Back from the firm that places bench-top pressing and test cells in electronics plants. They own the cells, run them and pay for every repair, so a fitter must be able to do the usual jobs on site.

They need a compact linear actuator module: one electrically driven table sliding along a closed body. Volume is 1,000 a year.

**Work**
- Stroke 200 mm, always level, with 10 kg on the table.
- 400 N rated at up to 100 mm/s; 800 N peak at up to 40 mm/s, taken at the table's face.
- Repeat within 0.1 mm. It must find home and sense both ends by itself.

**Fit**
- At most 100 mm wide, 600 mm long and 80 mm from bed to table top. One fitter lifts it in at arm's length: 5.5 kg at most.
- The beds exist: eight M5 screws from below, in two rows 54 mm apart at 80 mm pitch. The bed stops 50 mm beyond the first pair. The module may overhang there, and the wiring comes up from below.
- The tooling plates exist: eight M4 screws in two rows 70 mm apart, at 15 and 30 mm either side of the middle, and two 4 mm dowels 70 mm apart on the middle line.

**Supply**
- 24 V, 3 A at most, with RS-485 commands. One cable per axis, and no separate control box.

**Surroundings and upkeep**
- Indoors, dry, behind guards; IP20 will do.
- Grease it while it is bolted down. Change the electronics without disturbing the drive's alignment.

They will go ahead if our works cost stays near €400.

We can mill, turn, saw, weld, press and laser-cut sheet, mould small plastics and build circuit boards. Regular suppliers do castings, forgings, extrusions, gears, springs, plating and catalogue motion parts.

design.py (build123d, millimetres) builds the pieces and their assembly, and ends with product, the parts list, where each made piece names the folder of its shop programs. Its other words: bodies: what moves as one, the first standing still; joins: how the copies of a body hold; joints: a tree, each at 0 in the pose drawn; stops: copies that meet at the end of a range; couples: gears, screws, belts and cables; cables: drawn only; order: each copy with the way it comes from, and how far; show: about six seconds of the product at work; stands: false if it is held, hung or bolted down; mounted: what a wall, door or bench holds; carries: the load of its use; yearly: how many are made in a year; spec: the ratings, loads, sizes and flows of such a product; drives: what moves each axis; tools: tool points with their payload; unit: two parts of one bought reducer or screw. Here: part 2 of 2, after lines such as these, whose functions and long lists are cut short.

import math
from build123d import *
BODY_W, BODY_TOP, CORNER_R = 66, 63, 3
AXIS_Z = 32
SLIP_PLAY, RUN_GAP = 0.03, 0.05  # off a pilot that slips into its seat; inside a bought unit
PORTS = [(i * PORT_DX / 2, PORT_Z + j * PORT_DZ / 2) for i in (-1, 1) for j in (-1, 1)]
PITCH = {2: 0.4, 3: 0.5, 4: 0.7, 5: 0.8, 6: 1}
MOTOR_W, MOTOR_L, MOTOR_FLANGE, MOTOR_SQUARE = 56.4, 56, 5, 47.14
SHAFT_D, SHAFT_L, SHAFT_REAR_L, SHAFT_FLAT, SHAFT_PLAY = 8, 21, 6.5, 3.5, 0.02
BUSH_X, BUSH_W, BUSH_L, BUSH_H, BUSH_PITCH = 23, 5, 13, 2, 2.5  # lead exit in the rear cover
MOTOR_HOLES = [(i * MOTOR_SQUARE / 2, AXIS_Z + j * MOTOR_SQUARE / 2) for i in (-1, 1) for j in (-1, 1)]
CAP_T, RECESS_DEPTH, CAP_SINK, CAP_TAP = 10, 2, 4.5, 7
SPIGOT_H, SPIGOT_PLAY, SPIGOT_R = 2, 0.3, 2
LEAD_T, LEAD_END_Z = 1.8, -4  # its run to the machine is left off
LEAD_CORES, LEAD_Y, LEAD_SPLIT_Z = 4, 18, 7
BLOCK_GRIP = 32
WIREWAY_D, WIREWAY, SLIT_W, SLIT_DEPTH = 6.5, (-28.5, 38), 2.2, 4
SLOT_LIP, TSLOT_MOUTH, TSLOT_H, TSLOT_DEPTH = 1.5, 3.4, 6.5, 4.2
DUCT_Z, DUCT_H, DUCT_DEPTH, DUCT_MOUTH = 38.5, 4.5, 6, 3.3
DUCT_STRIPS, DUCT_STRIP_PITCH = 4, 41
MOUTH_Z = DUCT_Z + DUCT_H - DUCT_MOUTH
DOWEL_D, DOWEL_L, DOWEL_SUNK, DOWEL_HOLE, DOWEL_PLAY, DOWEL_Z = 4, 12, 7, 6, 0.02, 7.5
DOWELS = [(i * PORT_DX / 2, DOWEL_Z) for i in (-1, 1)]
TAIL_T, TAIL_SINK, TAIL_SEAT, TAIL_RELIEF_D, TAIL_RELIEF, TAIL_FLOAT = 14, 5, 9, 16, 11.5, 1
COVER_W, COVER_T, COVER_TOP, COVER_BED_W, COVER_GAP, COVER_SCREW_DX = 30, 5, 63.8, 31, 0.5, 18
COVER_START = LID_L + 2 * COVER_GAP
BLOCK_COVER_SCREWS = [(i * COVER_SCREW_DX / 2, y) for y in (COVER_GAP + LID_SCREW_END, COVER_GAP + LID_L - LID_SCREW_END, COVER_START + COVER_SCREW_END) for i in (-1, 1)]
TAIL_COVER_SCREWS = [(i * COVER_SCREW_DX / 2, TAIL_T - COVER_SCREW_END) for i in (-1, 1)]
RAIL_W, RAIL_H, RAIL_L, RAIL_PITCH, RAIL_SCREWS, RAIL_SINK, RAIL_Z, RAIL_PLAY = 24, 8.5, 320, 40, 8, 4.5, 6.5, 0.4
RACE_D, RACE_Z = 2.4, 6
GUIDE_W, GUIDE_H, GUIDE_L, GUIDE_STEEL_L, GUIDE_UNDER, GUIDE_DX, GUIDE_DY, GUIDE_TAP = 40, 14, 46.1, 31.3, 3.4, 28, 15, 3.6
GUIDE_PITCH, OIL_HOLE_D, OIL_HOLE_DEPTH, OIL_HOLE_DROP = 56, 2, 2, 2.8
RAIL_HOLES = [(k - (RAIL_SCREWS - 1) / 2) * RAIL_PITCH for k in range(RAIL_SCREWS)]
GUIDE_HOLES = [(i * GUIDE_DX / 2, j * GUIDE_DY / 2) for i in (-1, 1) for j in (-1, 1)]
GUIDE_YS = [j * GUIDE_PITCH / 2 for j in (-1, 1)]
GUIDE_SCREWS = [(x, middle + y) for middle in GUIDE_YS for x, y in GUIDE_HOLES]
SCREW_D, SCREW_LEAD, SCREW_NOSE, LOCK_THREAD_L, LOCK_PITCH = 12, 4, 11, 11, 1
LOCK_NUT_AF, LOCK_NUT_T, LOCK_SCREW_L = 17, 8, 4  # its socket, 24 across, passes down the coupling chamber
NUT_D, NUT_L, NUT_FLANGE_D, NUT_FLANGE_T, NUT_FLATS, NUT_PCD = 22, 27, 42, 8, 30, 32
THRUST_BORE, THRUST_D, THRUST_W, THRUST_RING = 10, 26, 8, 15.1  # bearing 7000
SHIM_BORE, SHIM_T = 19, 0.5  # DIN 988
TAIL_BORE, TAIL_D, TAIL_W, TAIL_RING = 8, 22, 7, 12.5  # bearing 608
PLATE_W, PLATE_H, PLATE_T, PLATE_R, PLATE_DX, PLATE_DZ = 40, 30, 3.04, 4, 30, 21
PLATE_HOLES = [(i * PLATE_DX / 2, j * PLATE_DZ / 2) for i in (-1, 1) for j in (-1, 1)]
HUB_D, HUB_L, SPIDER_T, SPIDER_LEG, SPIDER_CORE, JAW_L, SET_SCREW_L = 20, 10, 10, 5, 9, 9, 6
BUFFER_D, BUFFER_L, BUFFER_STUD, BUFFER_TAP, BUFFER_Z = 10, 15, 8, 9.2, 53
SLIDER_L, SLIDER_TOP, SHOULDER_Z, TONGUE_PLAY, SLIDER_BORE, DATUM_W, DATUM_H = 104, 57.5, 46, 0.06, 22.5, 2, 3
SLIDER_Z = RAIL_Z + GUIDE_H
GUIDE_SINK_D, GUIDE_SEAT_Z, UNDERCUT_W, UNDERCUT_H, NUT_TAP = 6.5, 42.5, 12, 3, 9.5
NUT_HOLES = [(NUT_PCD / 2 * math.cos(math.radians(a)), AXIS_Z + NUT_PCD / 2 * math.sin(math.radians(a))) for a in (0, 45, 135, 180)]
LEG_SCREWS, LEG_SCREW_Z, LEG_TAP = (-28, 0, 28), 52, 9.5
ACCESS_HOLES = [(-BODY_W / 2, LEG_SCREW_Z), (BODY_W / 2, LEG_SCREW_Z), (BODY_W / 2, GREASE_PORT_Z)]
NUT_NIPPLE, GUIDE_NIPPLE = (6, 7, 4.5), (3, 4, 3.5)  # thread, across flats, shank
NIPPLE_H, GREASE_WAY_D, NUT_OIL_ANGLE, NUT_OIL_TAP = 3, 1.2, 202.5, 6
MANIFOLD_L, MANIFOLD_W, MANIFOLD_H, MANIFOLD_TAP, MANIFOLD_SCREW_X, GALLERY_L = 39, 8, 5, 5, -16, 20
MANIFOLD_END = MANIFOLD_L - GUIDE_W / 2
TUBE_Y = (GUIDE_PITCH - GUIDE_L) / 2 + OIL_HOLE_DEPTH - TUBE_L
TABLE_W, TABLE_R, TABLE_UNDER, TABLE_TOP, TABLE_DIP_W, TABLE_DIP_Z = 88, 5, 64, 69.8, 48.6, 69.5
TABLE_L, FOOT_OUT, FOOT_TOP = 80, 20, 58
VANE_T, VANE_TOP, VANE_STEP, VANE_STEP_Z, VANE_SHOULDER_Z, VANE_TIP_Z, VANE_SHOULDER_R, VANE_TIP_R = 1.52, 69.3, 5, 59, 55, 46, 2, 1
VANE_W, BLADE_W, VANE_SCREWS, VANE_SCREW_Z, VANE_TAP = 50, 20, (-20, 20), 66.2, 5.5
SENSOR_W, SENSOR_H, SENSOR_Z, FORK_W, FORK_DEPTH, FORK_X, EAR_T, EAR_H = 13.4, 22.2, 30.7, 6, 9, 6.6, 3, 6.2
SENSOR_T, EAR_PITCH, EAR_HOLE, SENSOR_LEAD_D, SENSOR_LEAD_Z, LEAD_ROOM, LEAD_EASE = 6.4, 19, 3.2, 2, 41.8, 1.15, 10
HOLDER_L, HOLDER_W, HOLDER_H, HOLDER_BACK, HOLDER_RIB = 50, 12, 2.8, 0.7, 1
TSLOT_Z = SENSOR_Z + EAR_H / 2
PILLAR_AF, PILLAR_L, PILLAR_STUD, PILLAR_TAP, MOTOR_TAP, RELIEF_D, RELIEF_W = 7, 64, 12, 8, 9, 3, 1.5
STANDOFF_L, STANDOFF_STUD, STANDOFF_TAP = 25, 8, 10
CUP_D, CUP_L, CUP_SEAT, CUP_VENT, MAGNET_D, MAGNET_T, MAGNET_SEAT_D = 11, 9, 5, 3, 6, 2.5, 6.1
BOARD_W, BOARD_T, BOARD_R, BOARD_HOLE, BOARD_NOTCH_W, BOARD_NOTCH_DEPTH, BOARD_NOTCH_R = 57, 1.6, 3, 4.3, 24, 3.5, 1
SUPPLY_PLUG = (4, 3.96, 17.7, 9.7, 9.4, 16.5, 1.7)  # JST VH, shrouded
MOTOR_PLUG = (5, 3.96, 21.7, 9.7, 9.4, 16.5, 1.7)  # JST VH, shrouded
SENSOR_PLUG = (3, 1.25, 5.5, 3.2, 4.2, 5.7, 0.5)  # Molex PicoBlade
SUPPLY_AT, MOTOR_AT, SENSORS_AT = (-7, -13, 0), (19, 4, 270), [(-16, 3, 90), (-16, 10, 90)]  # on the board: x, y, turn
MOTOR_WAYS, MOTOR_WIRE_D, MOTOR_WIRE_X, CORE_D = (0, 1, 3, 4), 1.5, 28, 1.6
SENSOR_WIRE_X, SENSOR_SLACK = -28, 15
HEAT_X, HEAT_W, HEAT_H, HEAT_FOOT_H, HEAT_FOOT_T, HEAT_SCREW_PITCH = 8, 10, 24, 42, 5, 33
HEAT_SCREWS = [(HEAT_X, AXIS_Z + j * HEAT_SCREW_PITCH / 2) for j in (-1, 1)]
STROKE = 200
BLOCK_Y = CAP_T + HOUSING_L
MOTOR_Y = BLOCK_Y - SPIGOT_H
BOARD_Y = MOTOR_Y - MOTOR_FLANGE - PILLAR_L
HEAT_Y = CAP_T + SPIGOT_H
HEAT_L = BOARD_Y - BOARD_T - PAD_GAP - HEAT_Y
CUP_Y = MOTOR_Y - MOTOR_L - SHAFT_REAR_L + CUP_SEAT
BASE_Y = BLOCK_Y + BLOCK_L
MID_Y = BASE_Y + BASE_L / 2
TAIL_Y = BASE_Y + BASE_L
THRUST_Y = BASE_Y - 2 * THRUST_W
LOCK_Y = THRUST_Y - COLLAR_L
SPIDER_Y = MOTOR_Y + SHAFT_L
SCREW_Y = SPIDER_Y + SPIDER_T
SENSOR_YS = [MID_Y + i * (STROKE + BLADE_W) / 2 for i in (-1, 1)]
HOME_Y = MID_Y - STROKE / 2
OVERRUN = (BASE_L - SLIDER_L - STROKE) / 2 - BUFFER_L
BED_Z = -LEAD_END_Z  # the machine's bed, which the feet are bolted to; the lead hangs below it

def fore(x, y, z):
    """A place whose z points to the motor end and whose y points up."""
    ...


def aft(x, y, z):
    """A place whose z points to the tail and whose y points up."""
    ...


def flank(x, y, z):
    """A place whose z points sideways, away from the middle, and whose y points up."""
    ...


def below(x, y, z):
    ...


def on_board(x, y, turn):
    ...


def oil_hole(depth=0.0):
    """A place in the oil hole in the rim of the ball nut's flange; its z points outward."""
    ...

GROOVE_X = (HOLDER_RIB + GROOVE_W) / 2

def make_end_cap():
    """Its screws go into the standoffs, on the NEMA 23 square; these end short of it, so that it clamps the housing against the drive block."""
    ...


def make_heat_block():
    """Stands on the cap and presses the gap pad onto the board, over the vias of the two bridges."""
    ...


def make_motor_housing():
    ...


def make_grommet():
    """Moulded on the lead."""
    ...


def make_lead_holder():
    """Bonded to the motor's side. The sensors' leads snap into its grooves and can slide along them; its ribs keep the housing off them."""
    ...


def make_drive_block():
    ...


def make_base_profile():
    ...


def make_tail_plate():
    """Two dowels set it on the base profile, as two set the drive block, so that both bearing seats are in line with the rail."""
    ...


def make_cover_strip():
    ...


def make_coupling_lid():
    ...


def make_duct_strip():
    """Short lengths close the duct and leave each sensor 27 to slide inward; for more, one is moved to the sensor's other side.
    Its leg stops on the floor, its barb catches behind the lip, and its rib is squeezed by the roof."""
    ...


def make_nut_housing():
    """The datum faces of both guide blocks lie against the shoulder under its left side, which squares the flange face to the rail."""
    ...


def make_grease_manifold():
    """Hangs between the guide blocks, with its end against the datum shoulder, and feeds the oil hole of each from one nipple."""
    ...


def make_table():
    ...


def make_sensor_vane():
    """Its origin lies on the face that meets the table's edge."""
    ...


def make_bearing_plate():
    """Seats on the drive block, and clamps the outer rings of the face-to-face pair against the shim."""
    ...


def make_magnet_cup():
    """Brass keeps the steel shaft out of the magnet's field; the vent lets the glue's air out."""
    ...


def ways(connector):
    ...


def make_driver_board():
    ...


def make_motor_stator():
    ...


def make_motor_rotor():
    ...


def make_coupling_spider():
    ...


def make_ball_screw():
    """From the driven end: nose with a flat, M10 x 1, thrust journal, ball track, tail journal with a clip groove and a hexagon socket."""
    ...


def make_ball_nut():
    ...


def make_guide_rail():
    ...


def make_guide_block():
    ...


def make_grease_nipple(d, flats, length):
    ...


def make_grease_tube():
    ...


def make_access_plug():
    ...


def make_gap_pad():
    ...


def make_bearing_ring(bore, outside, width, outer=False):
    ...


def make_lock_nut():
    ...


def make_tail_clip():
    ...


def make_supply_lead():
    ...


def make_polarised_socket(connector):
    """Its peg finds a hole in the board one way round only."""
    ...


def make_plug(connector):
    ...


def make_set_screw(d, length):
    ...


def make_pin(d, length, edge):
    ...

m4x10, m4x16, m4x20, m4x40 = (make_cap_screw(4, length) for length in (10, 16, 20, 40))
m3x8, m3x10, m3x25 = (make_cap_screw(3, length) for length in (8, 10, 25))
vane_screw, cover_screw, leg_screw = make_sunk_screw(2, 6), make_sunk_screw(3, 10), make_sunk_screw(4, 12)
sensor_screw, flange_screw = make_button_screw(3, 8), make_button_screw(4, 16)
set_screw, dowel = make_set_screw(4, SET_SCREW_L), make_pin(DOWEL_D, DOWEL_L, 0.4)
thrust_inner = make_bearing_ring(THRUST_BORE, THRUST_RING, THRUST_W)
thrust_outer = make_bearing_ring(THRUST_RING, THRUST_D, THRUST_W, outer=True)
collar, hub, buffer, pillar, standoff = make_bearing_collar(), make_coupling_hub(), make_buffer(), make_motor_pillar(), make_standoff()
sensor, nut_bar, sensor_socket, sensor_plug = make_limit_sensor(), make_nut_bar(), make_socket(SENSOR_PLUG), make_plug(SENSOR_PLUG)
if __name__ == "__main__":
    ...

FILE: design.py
    guide_block, grease_tube, duct_strip, access_plug = make_guide_block(), make_grease_tube(), make_duct_strip(), make_access_plug()
    assembly = Compound(children=[
        Location((0, BASE_Y, 0)) * make_base_profile(),  # Base profile-1
        Location((0, MID_Y, RAIL_Z)) * make_guide_rail(),  # Guide rail-1
        *[Location((0, MID_Y + y, RAIL_Z + RAIL_H - RAIL_SINK)) * m4x10 for y in RAIL_HOLES],  # Rail screw
        *[end(x, y, z) * dowel for end, y in ((fore, BASE_Y + DOWEL_SUNK), (aft, TAIL_Y - DOWEL_SUNK)) for x, z in DOWELS],  # Dowel
        *[flank(SLOT_LIP + PLATE_T - BODY_W / 2, y, TSLOT_Z) * nut_bar for y in SENSOR_YS],  # Nut bar
        *[Location((-BODY_W / 2, y, SENSOR_Z)) * sensor for y in SENSOR_YS],  # Limit sensor
        *[flank(-BODY_W / 2 - EAR_T, y + i * EAR_PITCH / 2, TSLOT_Z) * sensor_screw for y in SENSOR_YS for i in (-1, 1)],  # Sensor screw
        *[Location((-BODY_W / 2, MID_Y + (k - (DUCT_STRIPS - 1) / 2) * DUCT_STRIP_PITCH, MOUTH_Z)) * duct_strip for k in range(DUCT_STRIPS)],  # Duct strip
        *[flank(x, MID_Y, z) * access_plug for x, z in ACCESS_HOLES],  # Access plug
        *[Location((0, HOME_Y + y, RAIL_Z)) * guide_block for y in GUIDE_YS],  # Guide block
        Location((0, HOME_Y, 0)) * make_nut_housing(),  # Nut housing-1
        *[Location((x, HOME_Y + y, GUIDE_SEAT_Z)) * m3x25 for x, y in GUIDE_SCREWS],  # Guide screw
        Location((0, HOME_Y, SLIDER_Z)) * make_grease_manifold(),  # Grease manifold-1
        below(MANIFOLD_SCREW_X, HOME_Y, SLIDER_Z - MANIFOLD_H) * m3x10,  # Manifold screw-1
        flank(MANIFOLD_END, HOME_Y, SLIDER_Z - MANIFOLD_H / 2) * make_grease_nipple(*GUIDE_NIPPLE),  # Guide nipple-1
        *[end(0, HOME_Y + y, SLIDER_Z - OIL_HOLE_DROP) * grease_tube for end, y in ((fore, -TUBE_Y), (aft, TUBE_Y))],  # Grease tube
        aft(0, SCREW_Y, AXIS_Z) * make_ball_screw(),  # Ball screw-1
        aft(0, HOME_Y + SLIDER_L / 2, AXIS_Z) * make_ball_nut(),  # Ball nut-1
        aft(0, HOME_Y + SLIDER_L / 2, AXIS_Z) * oil_hole() * make_grease_nipple(*NUT_NIPPLE),  # Nut nipple-1
        *[aft(x, HOME_Y + SLIDER_L / 2 + NUT_FLANGE_T, z) * flange_screw for x, z in NUT_HOLES],  # Flange screw
        Location((0, HOME_Y, 0)) * make_table(),  # Table-1
        *[flank(i * FOOT_OUT, HOME_Y + y, LEG_SCREW_Z) * leg_screw for i in (-1, 1) for y in LEG_SCREWS],  # Leg screw
        Location((-TABLE_W / 2, HOME_Y, 0)) * make_sensor_vane(),  # Sensor vane-1
        *[flank(-TABLE_W / 2 - VANE_T, HOME_Y + y, VANE_SCREW_Z) * vane_screw for y in VANE_SCREWS],  # Vane screw
        Location((0, BLOCK_Y, 0)) * make_drive_block(),  # Drive block-1
        *[fore(x, BASE_Y - BLOCK_GRIP, z) * m4x40 for x, z in PORTS],  # Block screw
        fore(0, THRUST_Y, AXIS_Z) * make_bearing_ring(SHIM_BORE, THRUST_D - 2 * RUN_GAP, SHIM_T),  # Bearing shim-1
        *[aft(0, THRUST_Y + k * THRUST_W, AXIS_Z) * thrust_outer for k in range(2)],  # Fixed bearing outer
        *[aft(0, THRUST_Y + k * THRUST_W, AXIS_Z) * thrust_inner for k in range(2)],  # Fixed bearing inner
        aft(0, BASE_Y, AXIS_Z) * make_bearing_plate(),  # Bearing plate-1
        *[aft(x, BASE_Y + PLATE_T, AXIS_Z + z) * m3x8 for x, z in PLATE_HOLES],  # Plate screw
        *[aft(0, y, AXIS_Z) * collar for y in (BASE_Y, LOCK_Y)],  # Bearing collar
        fore(0, LOCK_Y, AXIS_Z) * make_lock_nut(),  # Lock nut-1
        Location((0, LOCK_Y - LOCK_NUT_T / 2, AXIS_Z + THRUST_BORE / 2 + LOCK_SCREW_L)) * make_set_screw(3, LOCK_SCREW_L),  # Lock screw-1
        *[place * buffer for place in (aft(0, BASE_Y, BUFFER_Z), fore(0, TAIL_Y, BUFFER_Z))],  # Buffer
        aft(0, TAIL_Y + TAIL_FLOAT, AXIS_Z) * make_bearing_ring(TAIL_RING, TAIL_D, TAIL_W, outer=True),  # Tail bearing outer-1
        aft(0, TAIL_Y + TAIL_FLOAT, AXIS_Z) * make_bearing_ring(TAIL_BORE, TAIL_RING, TAIL_W),  # Tail bearing inner-1
        aft(0, TAIL_Y + TAIL_FLOAT + TAIL_W, AXIS_Z) * make_tail_clip(),  # Tail clip-1
        Location((0, TAIL_Y, 0)) * make_tail_plate(),  # Tail plate-1
        *[aft(x, TAIL_Y + TAIL_T - TAIL_SINK, z) * m4x16 for x, z in PORTS],  # Tail screw
        *[place * hub for place in (fore(0, SCREW_Y, AXIS_Z), aft(0, SPIDER_Y, AXIS_Z))],  # Coupling hub
        aft(0, SPIDER_Y, AXIS_Z) * make_coupling_spider(),  # Coupling spider-1
        *[Location((0, y, AXIS_Z + SHAFT_FLAT + SET_SCREW_L)) * set_screw for y in (SCREW_Y + HUB_L / 2, SPIDER_Y - HUB_L / 2)],  # Set screw
        aft(0, MOTOR_Y, AXIS_Z) * make_motor_stator(),  # Motor stator-1
        aft(0, MOTOR_Y, AXIS_Z) * make_motor_rotor(),  # Motor rotor-1
        Location((-MOTOR_W / 2, MOTOR_Y - MOTOR_L / 2, WIREWAY[1]), (0, -90, 0)) * make_lead_holder(),  # Lead holder-1
        fore(0, CUP_Y, AXIS_Z) * make_magnet_cup(),  # Magnet cup-1
        fore(0, CUP_Y - CUP_L + MAGNET_T, AXIS_Z) * make_pin(MAGNET_D, MAGNET_T, 0.2),  # Encoder magnet-1
        *[fore(x, MOTOR_Y - MOTOR_FLANGE, z) * pillar for x, z in MOTOR_HOLES],  # Motor pillar
        fore(0, BOARD_Y, AXIS_Z) * make_driver_board(),  # Driver board-1
        *[fore(x, BOARD_Y - BOARD_T, z) * standoff for x, z in MOTOR_HOLES],  # Standoff
        on_board(*SUPPLY_AT) * make_polarised_socket(SUPPLY_PLUG),  # Supply socket-1
        on_board(*SUPPLY_AT) * make_plug(SUPPLY_PLUG),  # Supply plug-1
        on_board(*MOTOR_AT) * make_polarised_socket(MOTOR_PLUG),  # Motor socket-1
        on_board(*MOTOR_AT) * make_plug(MOTOR_PLUG),  # Motor plug-1
        *[on_board(*at) * sensor_socket for at in SENSORS_AT],  # Sensor socket
        *[on_board(*at) * sensor_plug for at in SENSORS_AT],  # Sensor plug
        Location((0, CAP_T, 0)) * make_motor_housing(),  # Motor housing-1
        Location((0, LEAD_Y, 0)) * make_grommet(),  # Grommet-1
        Location((0, LEAD_Y, 0)) * make_supply_lead(),  # Supply lead-1
        Location((0, 0, 0)) * make_end_cap(),  # End cap-1
        aft(HEAT_X, HEAT_Y, AXIS_Z) * make_heat_block(),  # Heat block-1
        *[aft(x, HEAT_Y + HEAT_FOOT_T, z) * m3x10 for x, z in HEAT_SCREWS],  # Heat block screw
        aft(HEAT_X, HEAT_Y + HEAT_L, AXIS_Z) * make_gap_pad(),  # Gap pad-1
        *[fore(x, CAP_SINK, z) * m4x20 for x, z in MOTOR_HOLES],  # Cap screw
        Location((0, BLOCK_Y + COVER_START, 0)) * make_cover_strip(),  # Cover strip-1
        Location((0, BLOCK_Y + COVER_GAP, 0)) * make_coupling_lid(),  # Coupling lid-1
        *[Location((x, BLOCK_Y + y, COVER_TOP)) * cover_screw for x, y in BLOCK_COVER_SCREWS],  # Cover screw
        *[Location((x, TAIL_Y + y, COVER_TOP)) * cover_screw for x, y in TAIL_COVER_SCREWS],  # Cover screw
    ])
    assembly.position = (0, 0, BED_Z)

UP, DOWN, LEFT, RIGHT, FORE, AFT = [0, 0, 1], [0, 0, -1], [-1, 0, 0], [1, 0, 0], [0, -1, 0], [0, 1, 0]


def mounted(x, y, z):
    return [x, y, BED_Z + z]


def cable(d, colour, *through):
    return {"d": d, "finish": f"{colour} plastic", "through": [["frame", mounted(*at), way] for at, way in through]}


def plug_back(connector):
    return BOARD_Y - BOARD_T - connector[5]


def supply_core(k, colour):
    """From where the flat lead is split, up and round into its plug."""
    y = LEAD_Y + (k - (LEAD_CORES - 1) / 2) * LEAD_T
    return cable(CORE_D, colour, ((0, y, LEAD_SPLIT_Z), UP), ((SUPPLY_AT[0] + ways(SUPPLY_PLUG)[k], plug_back(SUPPLY_PLUG), AXIS_Z + SUPPLY_AT[1]), AFT))


def motor_wire(k, colour):
    """From the bush in the motor's rear cover, through the board's notch and round into its plug."""
    start, z = AXIS_Z - (k - (len(MOTOR_WAYS) - 1) / 2) * BUSH_PITCH, AXIS_Z + MOTOR_AT[1] - ways(MOTOR_PLUG)[MOTOR_WAYS[k]]
    y, r = plug_back(MOTOR_PLUG), (MOTOR_WIRE_X - MOTOR_AT[0]) / 2
    return cable(MOTOR_WIRE_D, colour, ((BUSH_X, MOTOR_Y - MOTOR_L - BUSH_H, start), FORE), ((MOTOR_WIRE_X, BOARD_Y - BOARD_T, (start + z) / 2), FORE),
                 ((MOTOR_WIRE_X, y, z), FORE), ((MOTOR_WIRE_X - r, y - r, z), LEFT), ((MOTOR_AT[0], y, z), AFT))


def sensor_lead(k):
    """From the sensor's back into the wall's duct, through drive block, lead holder and the board's notch, and by a slack loop into its plug."""
    side = 2 * k - 1
    beside, stack, groove = -(MOTOR_W + SENSOR_LEAD_D) / 2 - HOLDER_BACK, side * LEAD_ROOM, WIREWAY[1] + side * GROOVE_X
    deep, low = SLOT_LIP + DUCT_DEPTH - LEAD_ROOM - BODY_W / 2, DUCT_Z + LEAD_ROOM
    x, z, y = SENSORS_AT[k][0], AXIS_Z + SENSORS_AT[k][1], plug_back(SENSOR_PLUG) - SENSOR_SLACK
    r, level = (x - SENSOR_WIRE_X) / 2, (SENSOR_LEAD_Z, low)[k]  # the near lead crosses over the far one, which dips under the duct strips
    return cable(SENSOR_LEAD_D, "black",
                 ((-BODY_W / 2, SENSOR_YS[k], SENSOR_LEAD_Z), RIGHT), ((deep, SENSOR_YS[k] - deep - BODY_W / 2, level), FORE),
                 ((WIREWAY[0] - stack, SENSOR_YS[k] - 3 * LEAD_EASE, low), FORE), ((WIREWAY[0] - stack, BASE_Y - LEAD_EASE, low), FORE),
                 ((beside, BLOCK_Y + LEAD_EASE, WIREWAY[1] + stack), FORE), ((beside, MOTOR_Y, groove), FORE), ((beside, MOTOR_Y - MOTOR_L, groove), FORE),
                 ((SENSOR_WIRE_X, BOARD_Y, z), FORE), ((SENSOR_WIRE_X, y, z), FORE), ((x - r, y - r, z), RIGHT), ((x, y, z), AFT), ((x, y + SENSOR_SLACK, z), AFT))


def copies(name, count, first=1):
    return [f"{name}-{k}" for k in range(first, first + count)]


def put(what, way, travel):
    return {"put": [what] if isinstance(what, str) else what, "from": way, "travel": travel}


def made(name, material, finish, **more):
    return {name: {"folder": name.lower().replace(" ", "_"), "material": material, "finish": finish, **more}}


def thread(male, d, start, end, pitch=None):
    return {"male": male, "d": d, "pitch": pitch or PITCH[d], "from": list(start), "to": list(end)}


BILLET, EXTRUDED, ANODISED, BLACK_STEEL = "aluminium 6061-T6", "aluminium 6063-T6", "black anodised", "blackened steel"
MOTOR = ("NEMA 23 stepper motor 56.4 x 56, double shaft, rear end cut short, leads out of the rear cover, "
         "1.2 N m, 4.2 A, 0.4 ohm and 1.2 mH a phase, driven at 24 V 63 W")
BALL_SCREW = "ball screw SFU1204 C7, ends machined, with flanged nut"
GUIDE = "linear guide MGW12, rail 320 with two matched blocks MGW12C"
COUPLING = "jaw coupling 20 x 30, bores 8, 5 N m"
THRUST_BEARING = "angular contact ball bearing 7000A 10 x 26 x 8, sealed, matched face to face"
RATED_N, PEAK_N, SPEED, PAYLOAD_KG = 400, 800, 100, 10

product = {
    "name": "Compact ball-screw linear module",
    "yearly": 1000,
    "pieces": {
        **made("Base profile", EXTRUDED, ANODISED),
        **made("Drive block", BILLET, ANODISED, threads=[thread(False, 4, (x, -SPIGOT_H, z), (x, MOTOR_TAP - SPIGOT_H, z)) for x, z in MOTOR_HOLES]),
        **made("Tail plate", BILLET, ANODISED),
        **made("Motor housing", EXTRUDED, ANODISED),
        **made("End cap", BILLET, ANODISED),
        **made("Cover strip", EXTRUDED, ANODISED),
        **made("Coupling lid", EXTRUDED, ANODISED),
        **made("Table", EXTRUDED, ANODISED),
        **made("Nut housing", BILLET, ANODISED),
        **made("Grease manifold", "brass C360", "brass"),
        **made("Heat block", BILLET, "aluminium"),
        **made("Lead holder", "PC", "black plastic"),
        **made("Sensor vane", "steel DC01", BLACK_STEEL),
        **made("Bearing plate", "mild steel S235", "zinc steel"),
        **made("Nut bar", "mild steel S235", "zinc steel"),
        **made("Bearing collar", "free-cutting steel 11SMnPb30", BLACK_STEEL),
        **made("Motor pillar", "free-cutting steel 11SMnPb30", "zinc steel", threads=[
            thread(True, 4, (0, 0, -RELIEF_W), (0, 0, -PILLAR_STUD)), thread(False, 4, (0, 0, PILLAR_L), (0, 0, PILLAR_L - PILLAR_TAP))]),
        **made("Magnet cup", "brass C360", "brass"),
        **made("Driver board", "FR4", "green plastic"),
        **made("Grommet", "TPE", "black rubber"),
        **made("Duct strip", "TPE", "black rubber"),
        "Motor stator": {"bought": MOTOR, "material": "steel", "finish": "dark grey paint", "grams": 480},
        "Motor rotor": {"bought": MOTOR, "material": "steel", "finish": "steel", "grams": 220},
        "Ball screw": {"bought": BALL_SCREW, "material": "hardened steel", "finish": "steel", "grams": 313,
                       "threads": [thread(True, THRUST_BORE, (0, 0, SCREW_NOSE), (0, 0, SCREW_NOSE + LOCK_THREAD_L), LOCK_PITCH)]},
        "Ball nut": {"bought": BALL_SCREW, "material": "hardened steel", "finish": "steel", "grams": 115,
                     "threads": [thread(False, 6, oil_hole().position, oil_hole(NUT_OIL_TAP).position)]},
        "Guide rail": {"bought": GUIDE, "material": "hardened steel", "finish": "steel", "grams": 480},
        "Guide block": {"bought": GUIDE, "material": "hardened steel", "finish": "steel", "grams": 71,
                        "threads": [thread(False, 3, (x, y, GUIDE_H), (x, y, GUIDE_H - GUIDE_TAP)) for x, y in GUIDE_HOLES]},
        **{name: {"bought": f"flush grease nipple M{d}, funnel type", "material": "steel", "finish": "zinc steel", "grams": grams,
                  "threads": [thread(True, d, (0, 0, 0), (0, 0, -length))]}
           for name, (d, _, length), grams in (("Nut nipple", NUT_NIPPLE, 1.8), ("Guide nipple", GUIDE_NIPPLE, 0.4))},
        "Grease tube": {"bought": "polyurethane tube 2 x 1.2, 5 long", "material": "TPU", "finish": "clear", "grams": 0.02},
        "Access plug": {"bought": "rubber blanking plug for a 12 mm hole, flat head 14", "material": "rubber NBR", "finish": "black rubber", "grams": 0.5},
        "Gap pad": {"bought": "thermal gap pad 24 x 10 x 2, 5 W/mK, 15 Shore 00, self-adhesive on one side", "material": "silicone", "finish": "grey rubber", "grams": 1.5},
        "Coupling hub": {"bought": COUPLING, "material": "aluminium", "finish": "aluminium", "grams": 8,
                         "threads": [thread(False, 4, (0, HUB_D / 2, -HUB_L / 2), (0, SHAFT_D / 2, -HUB_L / 2))]},
        "Coupling spider": {"bought": COUPLING, "material": "TPU", "finish": "red plastic", "grams": 2},
        "Fixed bearing outer": {"bought": THRUST_BEARING, "material": "bearing steel", "finish": "steel", "grams": 13},
        "Fixed bearing inner": {"bought": THRUST_BEARING, "material": "bearing steel", "finish": "steel", "grams": 6},
        "Tail bearing outer": {"bought": "BEARING 608"},
        "Tail bearing inner": {"bought": "BEARING 608"},
        "Tail clip": {"bought": "DIN6799 6"},
        # The shim is picked in steps of 0.05, so that the seated plate just nips the pair.
        "Bearing shim": {"bought": "shim ring DIN 988 19 x 26 x 0.5", "material": "steel", "finish": "steel", "grams": 1},
        "Lock nut": {"bought": "hexagon bearing lock nut M10 x 1, 17 across flats", "material": "steel", "finish": BLACK_STEEL, "grams": 10, "threads": [
            thread(False, THRUST_BORE, (0, 0, 0), (0, 0, LOCK_NUT_T), LOCK_PITCH),
            thread(False, 3, (0, LOCK_NUT_AF / 2, LOCK_NUT_T / 2), (0, THRUST_BORE / 2, LOCK_NUT_T / 2))]},
        "Lock screw": {"bought": "ISO4026 M3x4", "finish": BLACK_STEEL},  # comes with the nut, and has a brass tip
        "Buffer": {"bought": "polyurethane buffer 10 x 15, 95 Shore A, on a steel stud M4x8", "material": "TPU", "finish": "black rubber", "grams": 3,
                   "threads": [thread(True, 4, (0, 0, 0), (0, 0, -BUFFER_STUD))]},
        "Limit sensor": {"bought": "slotted photoelectric sensor, 6 mm slot, NPN, 24 V 15 mA, 2 mm three-core lead out of its mounting face",
                         "material": "PBT", "finish": "black plastic", "grams": 3},
        "Encoder magnet": {"bought": "MAGNET 6x2.5"},  # magnetised across its diameter
        "Standoff": {"bought": "hexagon standoff M4 x 25, male-female", "material": "brass", "finish": "brass", "grams": 7, "threads": [
            thread(True, 4, (0, 0, 0), (0, 0, -STANDOFF_STUD)), thread(False, 4, (0, 0, STANDOFF_L), (0, 0, STANDOFF_L - STANDOFF_TAP))]},
        "Supply lead": {"bought": "flat cable 1.8 x 7.2, four cores of 20 AWG", "material": "PVC", "finish": "black plastic", "grams": 0.3},
        "Supply socket": {"bought": "JST B4P-VH-FB-B shrouded header, 10 A", "material": "PBT", "finish": "white plastic", "grams": 1.2},
        "Supply plug": {"bought": "JST VHR-4N plug, 10 A", "material": "PA6", "finish": "white plastic", "grams": 1.6},
        "Motor socket": {"bought": "JST B5P-VH-FB-B shrouded header, 10 A", "material": "PBT", "finish": "white plastic", "grams": 1.5},
        "Motor plug": {"bought": "JST VHR-5N plug, 10 A", "material": "PA6", "finish": "white plastic", "grams": 2},
        "Sensor socket": {"bought": "Molex PicoBlade 53047-0310 header, 1 A", "material": "PA6", "finish": "white plastic", "grams": 0.1},
        "Sensor plug": {"bought": "Molex PicoBlade 51021-0300 plug, 1 A", "material": "PA6", "finish": "white plastic", "grams": 0.1},
        "Dowel": {"bought": "ISO2338 4x12"},
        **{name: {"bought": size, "finish": BLACK_STEEL} for name, size in {
            "Rail screw": "ISO4762 M4x10", "Block screw": "ISO4762 M4x40", "Tail screw": "ISO4762 M4x16", "Cap screw": "ISO4762 M4x20",
            "Flange screw": "ISO7380 M4x16", "Guide screw": "ISO4762 M3x25", "Plate screw": "ISO4762 M3x8", "Leg screw": "ISO10642 M4x12",
            "Cover screw": "ISO10642 M3x10", "Vane screw": "ISO10642 M2x6", "Sensor screw": "ISO7380 M3x8", "Set screw": "ISO4026 M4x6",
            "Manifold screw": "ISO4762 M3x10", "Heat block screw": "ISO4762 M3x10"}.items()},
    },
    "bodies": {
        "frame": ["Base profile-1"],
        "carriage": ["Nut housing-1", "Ball nut-1", "Table-1", "Sensor vane-1", "Grease manifold-1", "Manifold screw-1", "Guide nipple-1", "Nut nipple-1",
                     *copies("Guide block", 2), *copies("Grease tube", 2), *copies("Guide screw", len(GUIDE_SCREWS)),
                     *copies("Flange screw", 4), *copies("Leg screw", 6), *copies("Vane screw", 2)],
        "spindle": ["Ball screw-1", "Lock nut-1", "Lock screw-1", "Tail bearing inner-1", "Tail clip-1", "Coupling spider-1", "Motor rotor-1", "Magnet cup-1",
                    "Encoder magnet-1", *copies("Fixed bearing inner", 2), *copies("Bearing collar", 2), *copies("Coupling hub", 2), *copies("Set screw", 2)],
    },
    "joins": [
        ["Magnet cup-1", "Motor rotor-1", "glue"], ["Encoder magnet-1", "Magnet cup-1", "glue"],
        ["Grommet-1", "Supply lead-1", "overmould"], ["Lead holder-1", "Motor stator-1", "glue"], ["Gap pad-1", "Heat block-1", "glue"],
        *[[strip, "Base profile-1", "snap"] for strip in copies("Duct strip", DUCT_STRIPS)],
        *[[plug, "Base profile-1", "press"] for plug in copies("Access plug", len(ACCESS_HOLES))],
        *[[f"Grease tube-{k}", seat, "press"] for k in (1, 2) for seat in ("Grease manifold-1", f"Guide block-{k}")],
        # The plugs go in and out by hand and are held by detents
        *[join for socket in ("Supply socket-1", "Motor socket-1", *copies("Sensor socket", 2))
          for join in ([socket, "Driver board-1", "solder"], [socket.replace("socket", "plug"), socket, "press"])],
    ],
    "joints": [
        {"name": "travel", "type": "slide", "on": "frame", "moves": "carriage", "at": mounted(0, HOME_Y, RAIL_Z + RACE_Z), "axis": AFT, "range": [-OVERRUN, STROKE + OVERRUN]},
        {"name": "spindle", "type": "hinge", "on": "frame", "moves": "spindle", "at": mounted(0, THRUST_Y + THRUST_W, AXIS_Z), "axis": AFT},
    ],
    "stops": [{"joint": "travel", "at": -OVERRUN, "between": ["Nut housing-1", "Buffer-1"]},
              {"joint": "travel", "at": STROKE + OVERRUN, "between": ["Nut housing-1", "Buffer-2"]}],
    "couples": [{"follows": "spindle", "drive": "travel", "ratio": -360 / SCREW_LEAD, "between": ["Ball screw-1", "Ball nut-1"], "unit": True}],
    # 4 mm lead at 81% gives 1270 N for each N m; the motor gives 0.2 N m for each ampere, under field-oriented control.
    "drives": [{"joint": "travel", "by": ["Motor stator-1", "Motor rotor-1"], "rated": RATED_N, "peak": PEAK_N, "speed": SPEED, "brake": False}],
    # Each guide block bears 3.9 kN running and 5.6 kN at rest. With the payload, rated thrust at the table's face puts 320 N on one, and peak thrust 590 N.
    # Moment limits: 60 N m in pitch and yaw about the screw, which is peak thrust 37 above the table, and 30 N m in roll.
    "tools": [{"on": "Table-1", "at": mounted(0, HOME_Y, TABLE_TOP), "payload_kg": PAYLOAD_KG}],
    # Rail +24 V, 3 A: from the machine's 10 A supply, whose stop button cuts it, by the flat lead's red and black cores to J1 (10 A),
    # fuse F1 (4 A, time-lag) and transistor Q1, which blocks a reversed supply.
    # Rail +3.3 V, 0.1 A: from step-down converter U5, for controller U1, angle sensor U2 and transceiver U6.
    # Motor phases A and B, limited to 3.6 A each: bridges U3 and U4 (6 A), J2 (10 A), four 20 AWG wires.
    # A bridge loses 1.3 W at rated thrust and 3.3 W holding the peak; vias, gap pad and heat block lead this to the cap at 17 K/W.
    # Encoder: U2 on the board's back reads the magnet on the rotor, by SPI to U1; it needs no cable.
    # Limit sensors, 24 V 15 mA each: three-core leads to J3 (near, also home) and J4 (far), inputs of U1.
    # Commands: RS-485 on the flat lead's other two cores, J1 to U6; surge diode array D4 guards them.
    # Braking: the windings and surge diode D1 take the 0.5 J of a stop from full speed.
    # There is no mains here, and no earth core; the bare threads in the feet bond the body to the machine's frame.
    "cables": [
        *[supply_core(k, colour) for k, colour in enumerate(("white", "grey", "black", "red"))],
        *[motor_wire(k, colour) for k, colour in enumerate(("black", "orange", "red", "blue"))],
        sensor_lead(0), sensor_lead(1),
    ],
    # Every thread takes medium threadlocker. Torques in N m: lock nut 2.8, pillars 1.2, standoffs 1, cap screws 0.6.
    "order": [
        {"put": ["Base profile-1"]},
        put("Guide rail-1", UP, 70), put(copies("Rail screw", RAIL_SCREWS), UP, 70),  # tightened with the rail pressed against the datum flank
        put(copies("Dowel", 2), FORE, 15),
        put("Nut bar-1", FORE, 90), put("Nut bar-2", AFT, 90),
        put(copies("Limit sensor", 2), LEFT, 10), put(copies("Sensor screw", 4), LEFT, 25),
        {"group": "carriage", "steps": [
            {"put": ["Grease manifold-1"]}, put("Guide nipple-1", RIGHT, 10), put("Grease tube-1", FORE, 10), put("Grease tube-2", AFT, 10),
            put("Nut housing-1", UP, 10), put("Manifold screw-1", DOWN, 15),
            # The blocks ride on a setting rail, and are pressed against the datum shoulder while their screws are tightened.
            put("Guide block-1", FORE, 55), put("Guide block-2", AFT, 55), put(copies("Guide screw", len(GUIDE_SCREWS)), UP, 50),
            put(["Ball nut-1", "Ball screw-1"], AFT, 170), put(copies("Flange screw", 4), AFT, 20),
            put("Nut nipple-1", [-math.cos(math.radians(NUT_OIL_ANGLE)), 0, math.sin(math.radians(NUT_OIL_ANGLE))], 10),
            put("Table-1", UP, 20), put(copies("Leg screw", 3), LEFT, 40), put(copies("Leg screw", 3, 4), RIGHT, 40),
            put("Sensor vane-1", LEFT, 10), put(copies("Vane screw", 2), LEFT, 10)]},
        put("@carriage", AFT, 390),  # the blocks run from the setting rail onto their own; the flange screws are still slack
        put("Bearing collar-1", FORE, 50),
        {"group": "drive end", "steps": [
            {"put": ["Drive block-1"]}, put("Bearing shim-1", AFT, 20),
            put(["Fixed bearing outer-1", "Fixed bearing inner-1"], AFT, 20), put(["Fixed bearing outer-2", "Fixed bearing inner-2"], AFT, 12),
            put("Bearing plate-1", AFT, 10), put(copies("Plate screw", 4), AFT, 12), put("Buffer-1", AFT, 12)]},
        put("@drive end", FORE, 60), put(copies("Block screw", 4), FORE, 85),
        # A hexagon key in its tail holds the ball screw while a socket turns the lock nut from the motor end.
        put("Bearing collar-2", FORE, 60), put("Lock nut-1", FORE, 55), put("Lock screw-1", UP, 35),
        put("Coupling hub-1", FORE, 45), put("Set screw-1", UP, 35), put("Coupling spider-1", FORE, 35),
        put(["Tail bearing outer-1", "Tail bearing inner-1"], AFT, 15), put("Tail clip-1", RIGHT, 15),
        {"group": "tail end", "steps": [{"put": ["Tail plate-1"]}, put("Buffer-2", FORE, 12)]},
        put(copies("Dowel", 2, 3), AFT, 15), put("@tail end", AFT, 30), put(copies("Tail screw", 4), AFT, 25),
        # With the ball screw in both its bearings and the carriage at the far end, the flange screws are tightened through the tail plate.
        {"group": "motor", "steps": [
            {"put": ["Motor stator-1", "Motor rotor-1"]}, put("Coupling hub-2", AFT, 15), put("Set screw-2", UP, 30),
            put("Magnet cup-1", FORE, 10), put("Encoder magnet-1", FORE, 5), put("Lead holder-1", LEFT, 10)]},
        put("@motor", FORE, 35), put(copies("Motor pillar", 4), FORE, 70),
        {"group": "driver", "steps": [{"put": ["Driver board-1"]}, put(["Supply socket-1", "Motor socket-1", *copies("Sensor socket", 2)], FORE, 20)]},
        put("@driver", FORE, 10), put(copies("Standoff", 4), FORE, 25),
        put(["Motor plug-1", *copies("Sensor plug", 2)], FORE, 15), put(copies("Duct strip", DUCT_STRIPS), LEFT, 10),
        put("Motor housing-1", FORE, 110),
        {"group": "lead", "steps": [{"put": ["Supply lead-1"]}, put("Grommet-1", UP, 10)]},  # it is moulded on, not slid on
        put("@lead", FORE, 20), put("Supply plug-1", FORE, 35),
        {"group": "cap", "steps": [  # heat paste under the block's foot
            {"put": ["End cap-1"]}, put("Heat block-1", AFT, 10), put(copies("Heat block screw", 2), AFT, 40), put("Gap pad-1", AFT, 10)]},
        put("@cap", FORE, 40), put(copies("Cap screw", 4), FORE, 25),
        put("Cover strip-1", AFT, 375), put("Coupling lid-1", UP, 10), put(copies("Cover screw", 8), UP, 12),
        # Every 100 km the carriage brings each nipple to the lower plug's hole, for lithium grease NLGI 2.
        put("Access plug-1", LEFT, 10), put(copies("Access plug", 2, 2), RIGHT, 10),
    ],
    "show": [{"move": {"travel": STROKE}, "seconds": 3}, {"move": {"travel": STROKE / 2}, "seconds": 1.5}, {"move": {"travel": 0}, "seconds": 1.5}],
    "carries": [{"on": ["Table-1"], "newtons": 10 * PAYLOAD_KG}],
    # It is bolted into a machine, whose guards keep fingers from between the vane and the sensors.
    "stands": False,
    "mounted": ["Base profile-1"],
    "spec": {
        "grams": 4900,
        "size": [BODY_W / 2 + SENSOR_W + TABLE_W / 2, TAIL_Y + TAIL_T, TABLE_TOP - LEAD_END_Z],
        "volts": 24, "watts": 72, "ip": 20,
        "work": [{"drive": "travel", "by": "motor", "out": "travel", "travel": STROKE, "newtons": RATED_N, "rated": PEAK_N}],
        "mates": [["Drive block-1", "NEMA 23"]],
        "loads": [{"on": "Table-1", "newtons": PEAK_N, "way": AFT, "at": mounted(0, HOME_Y, TABLE_TOP)}],
    },
}
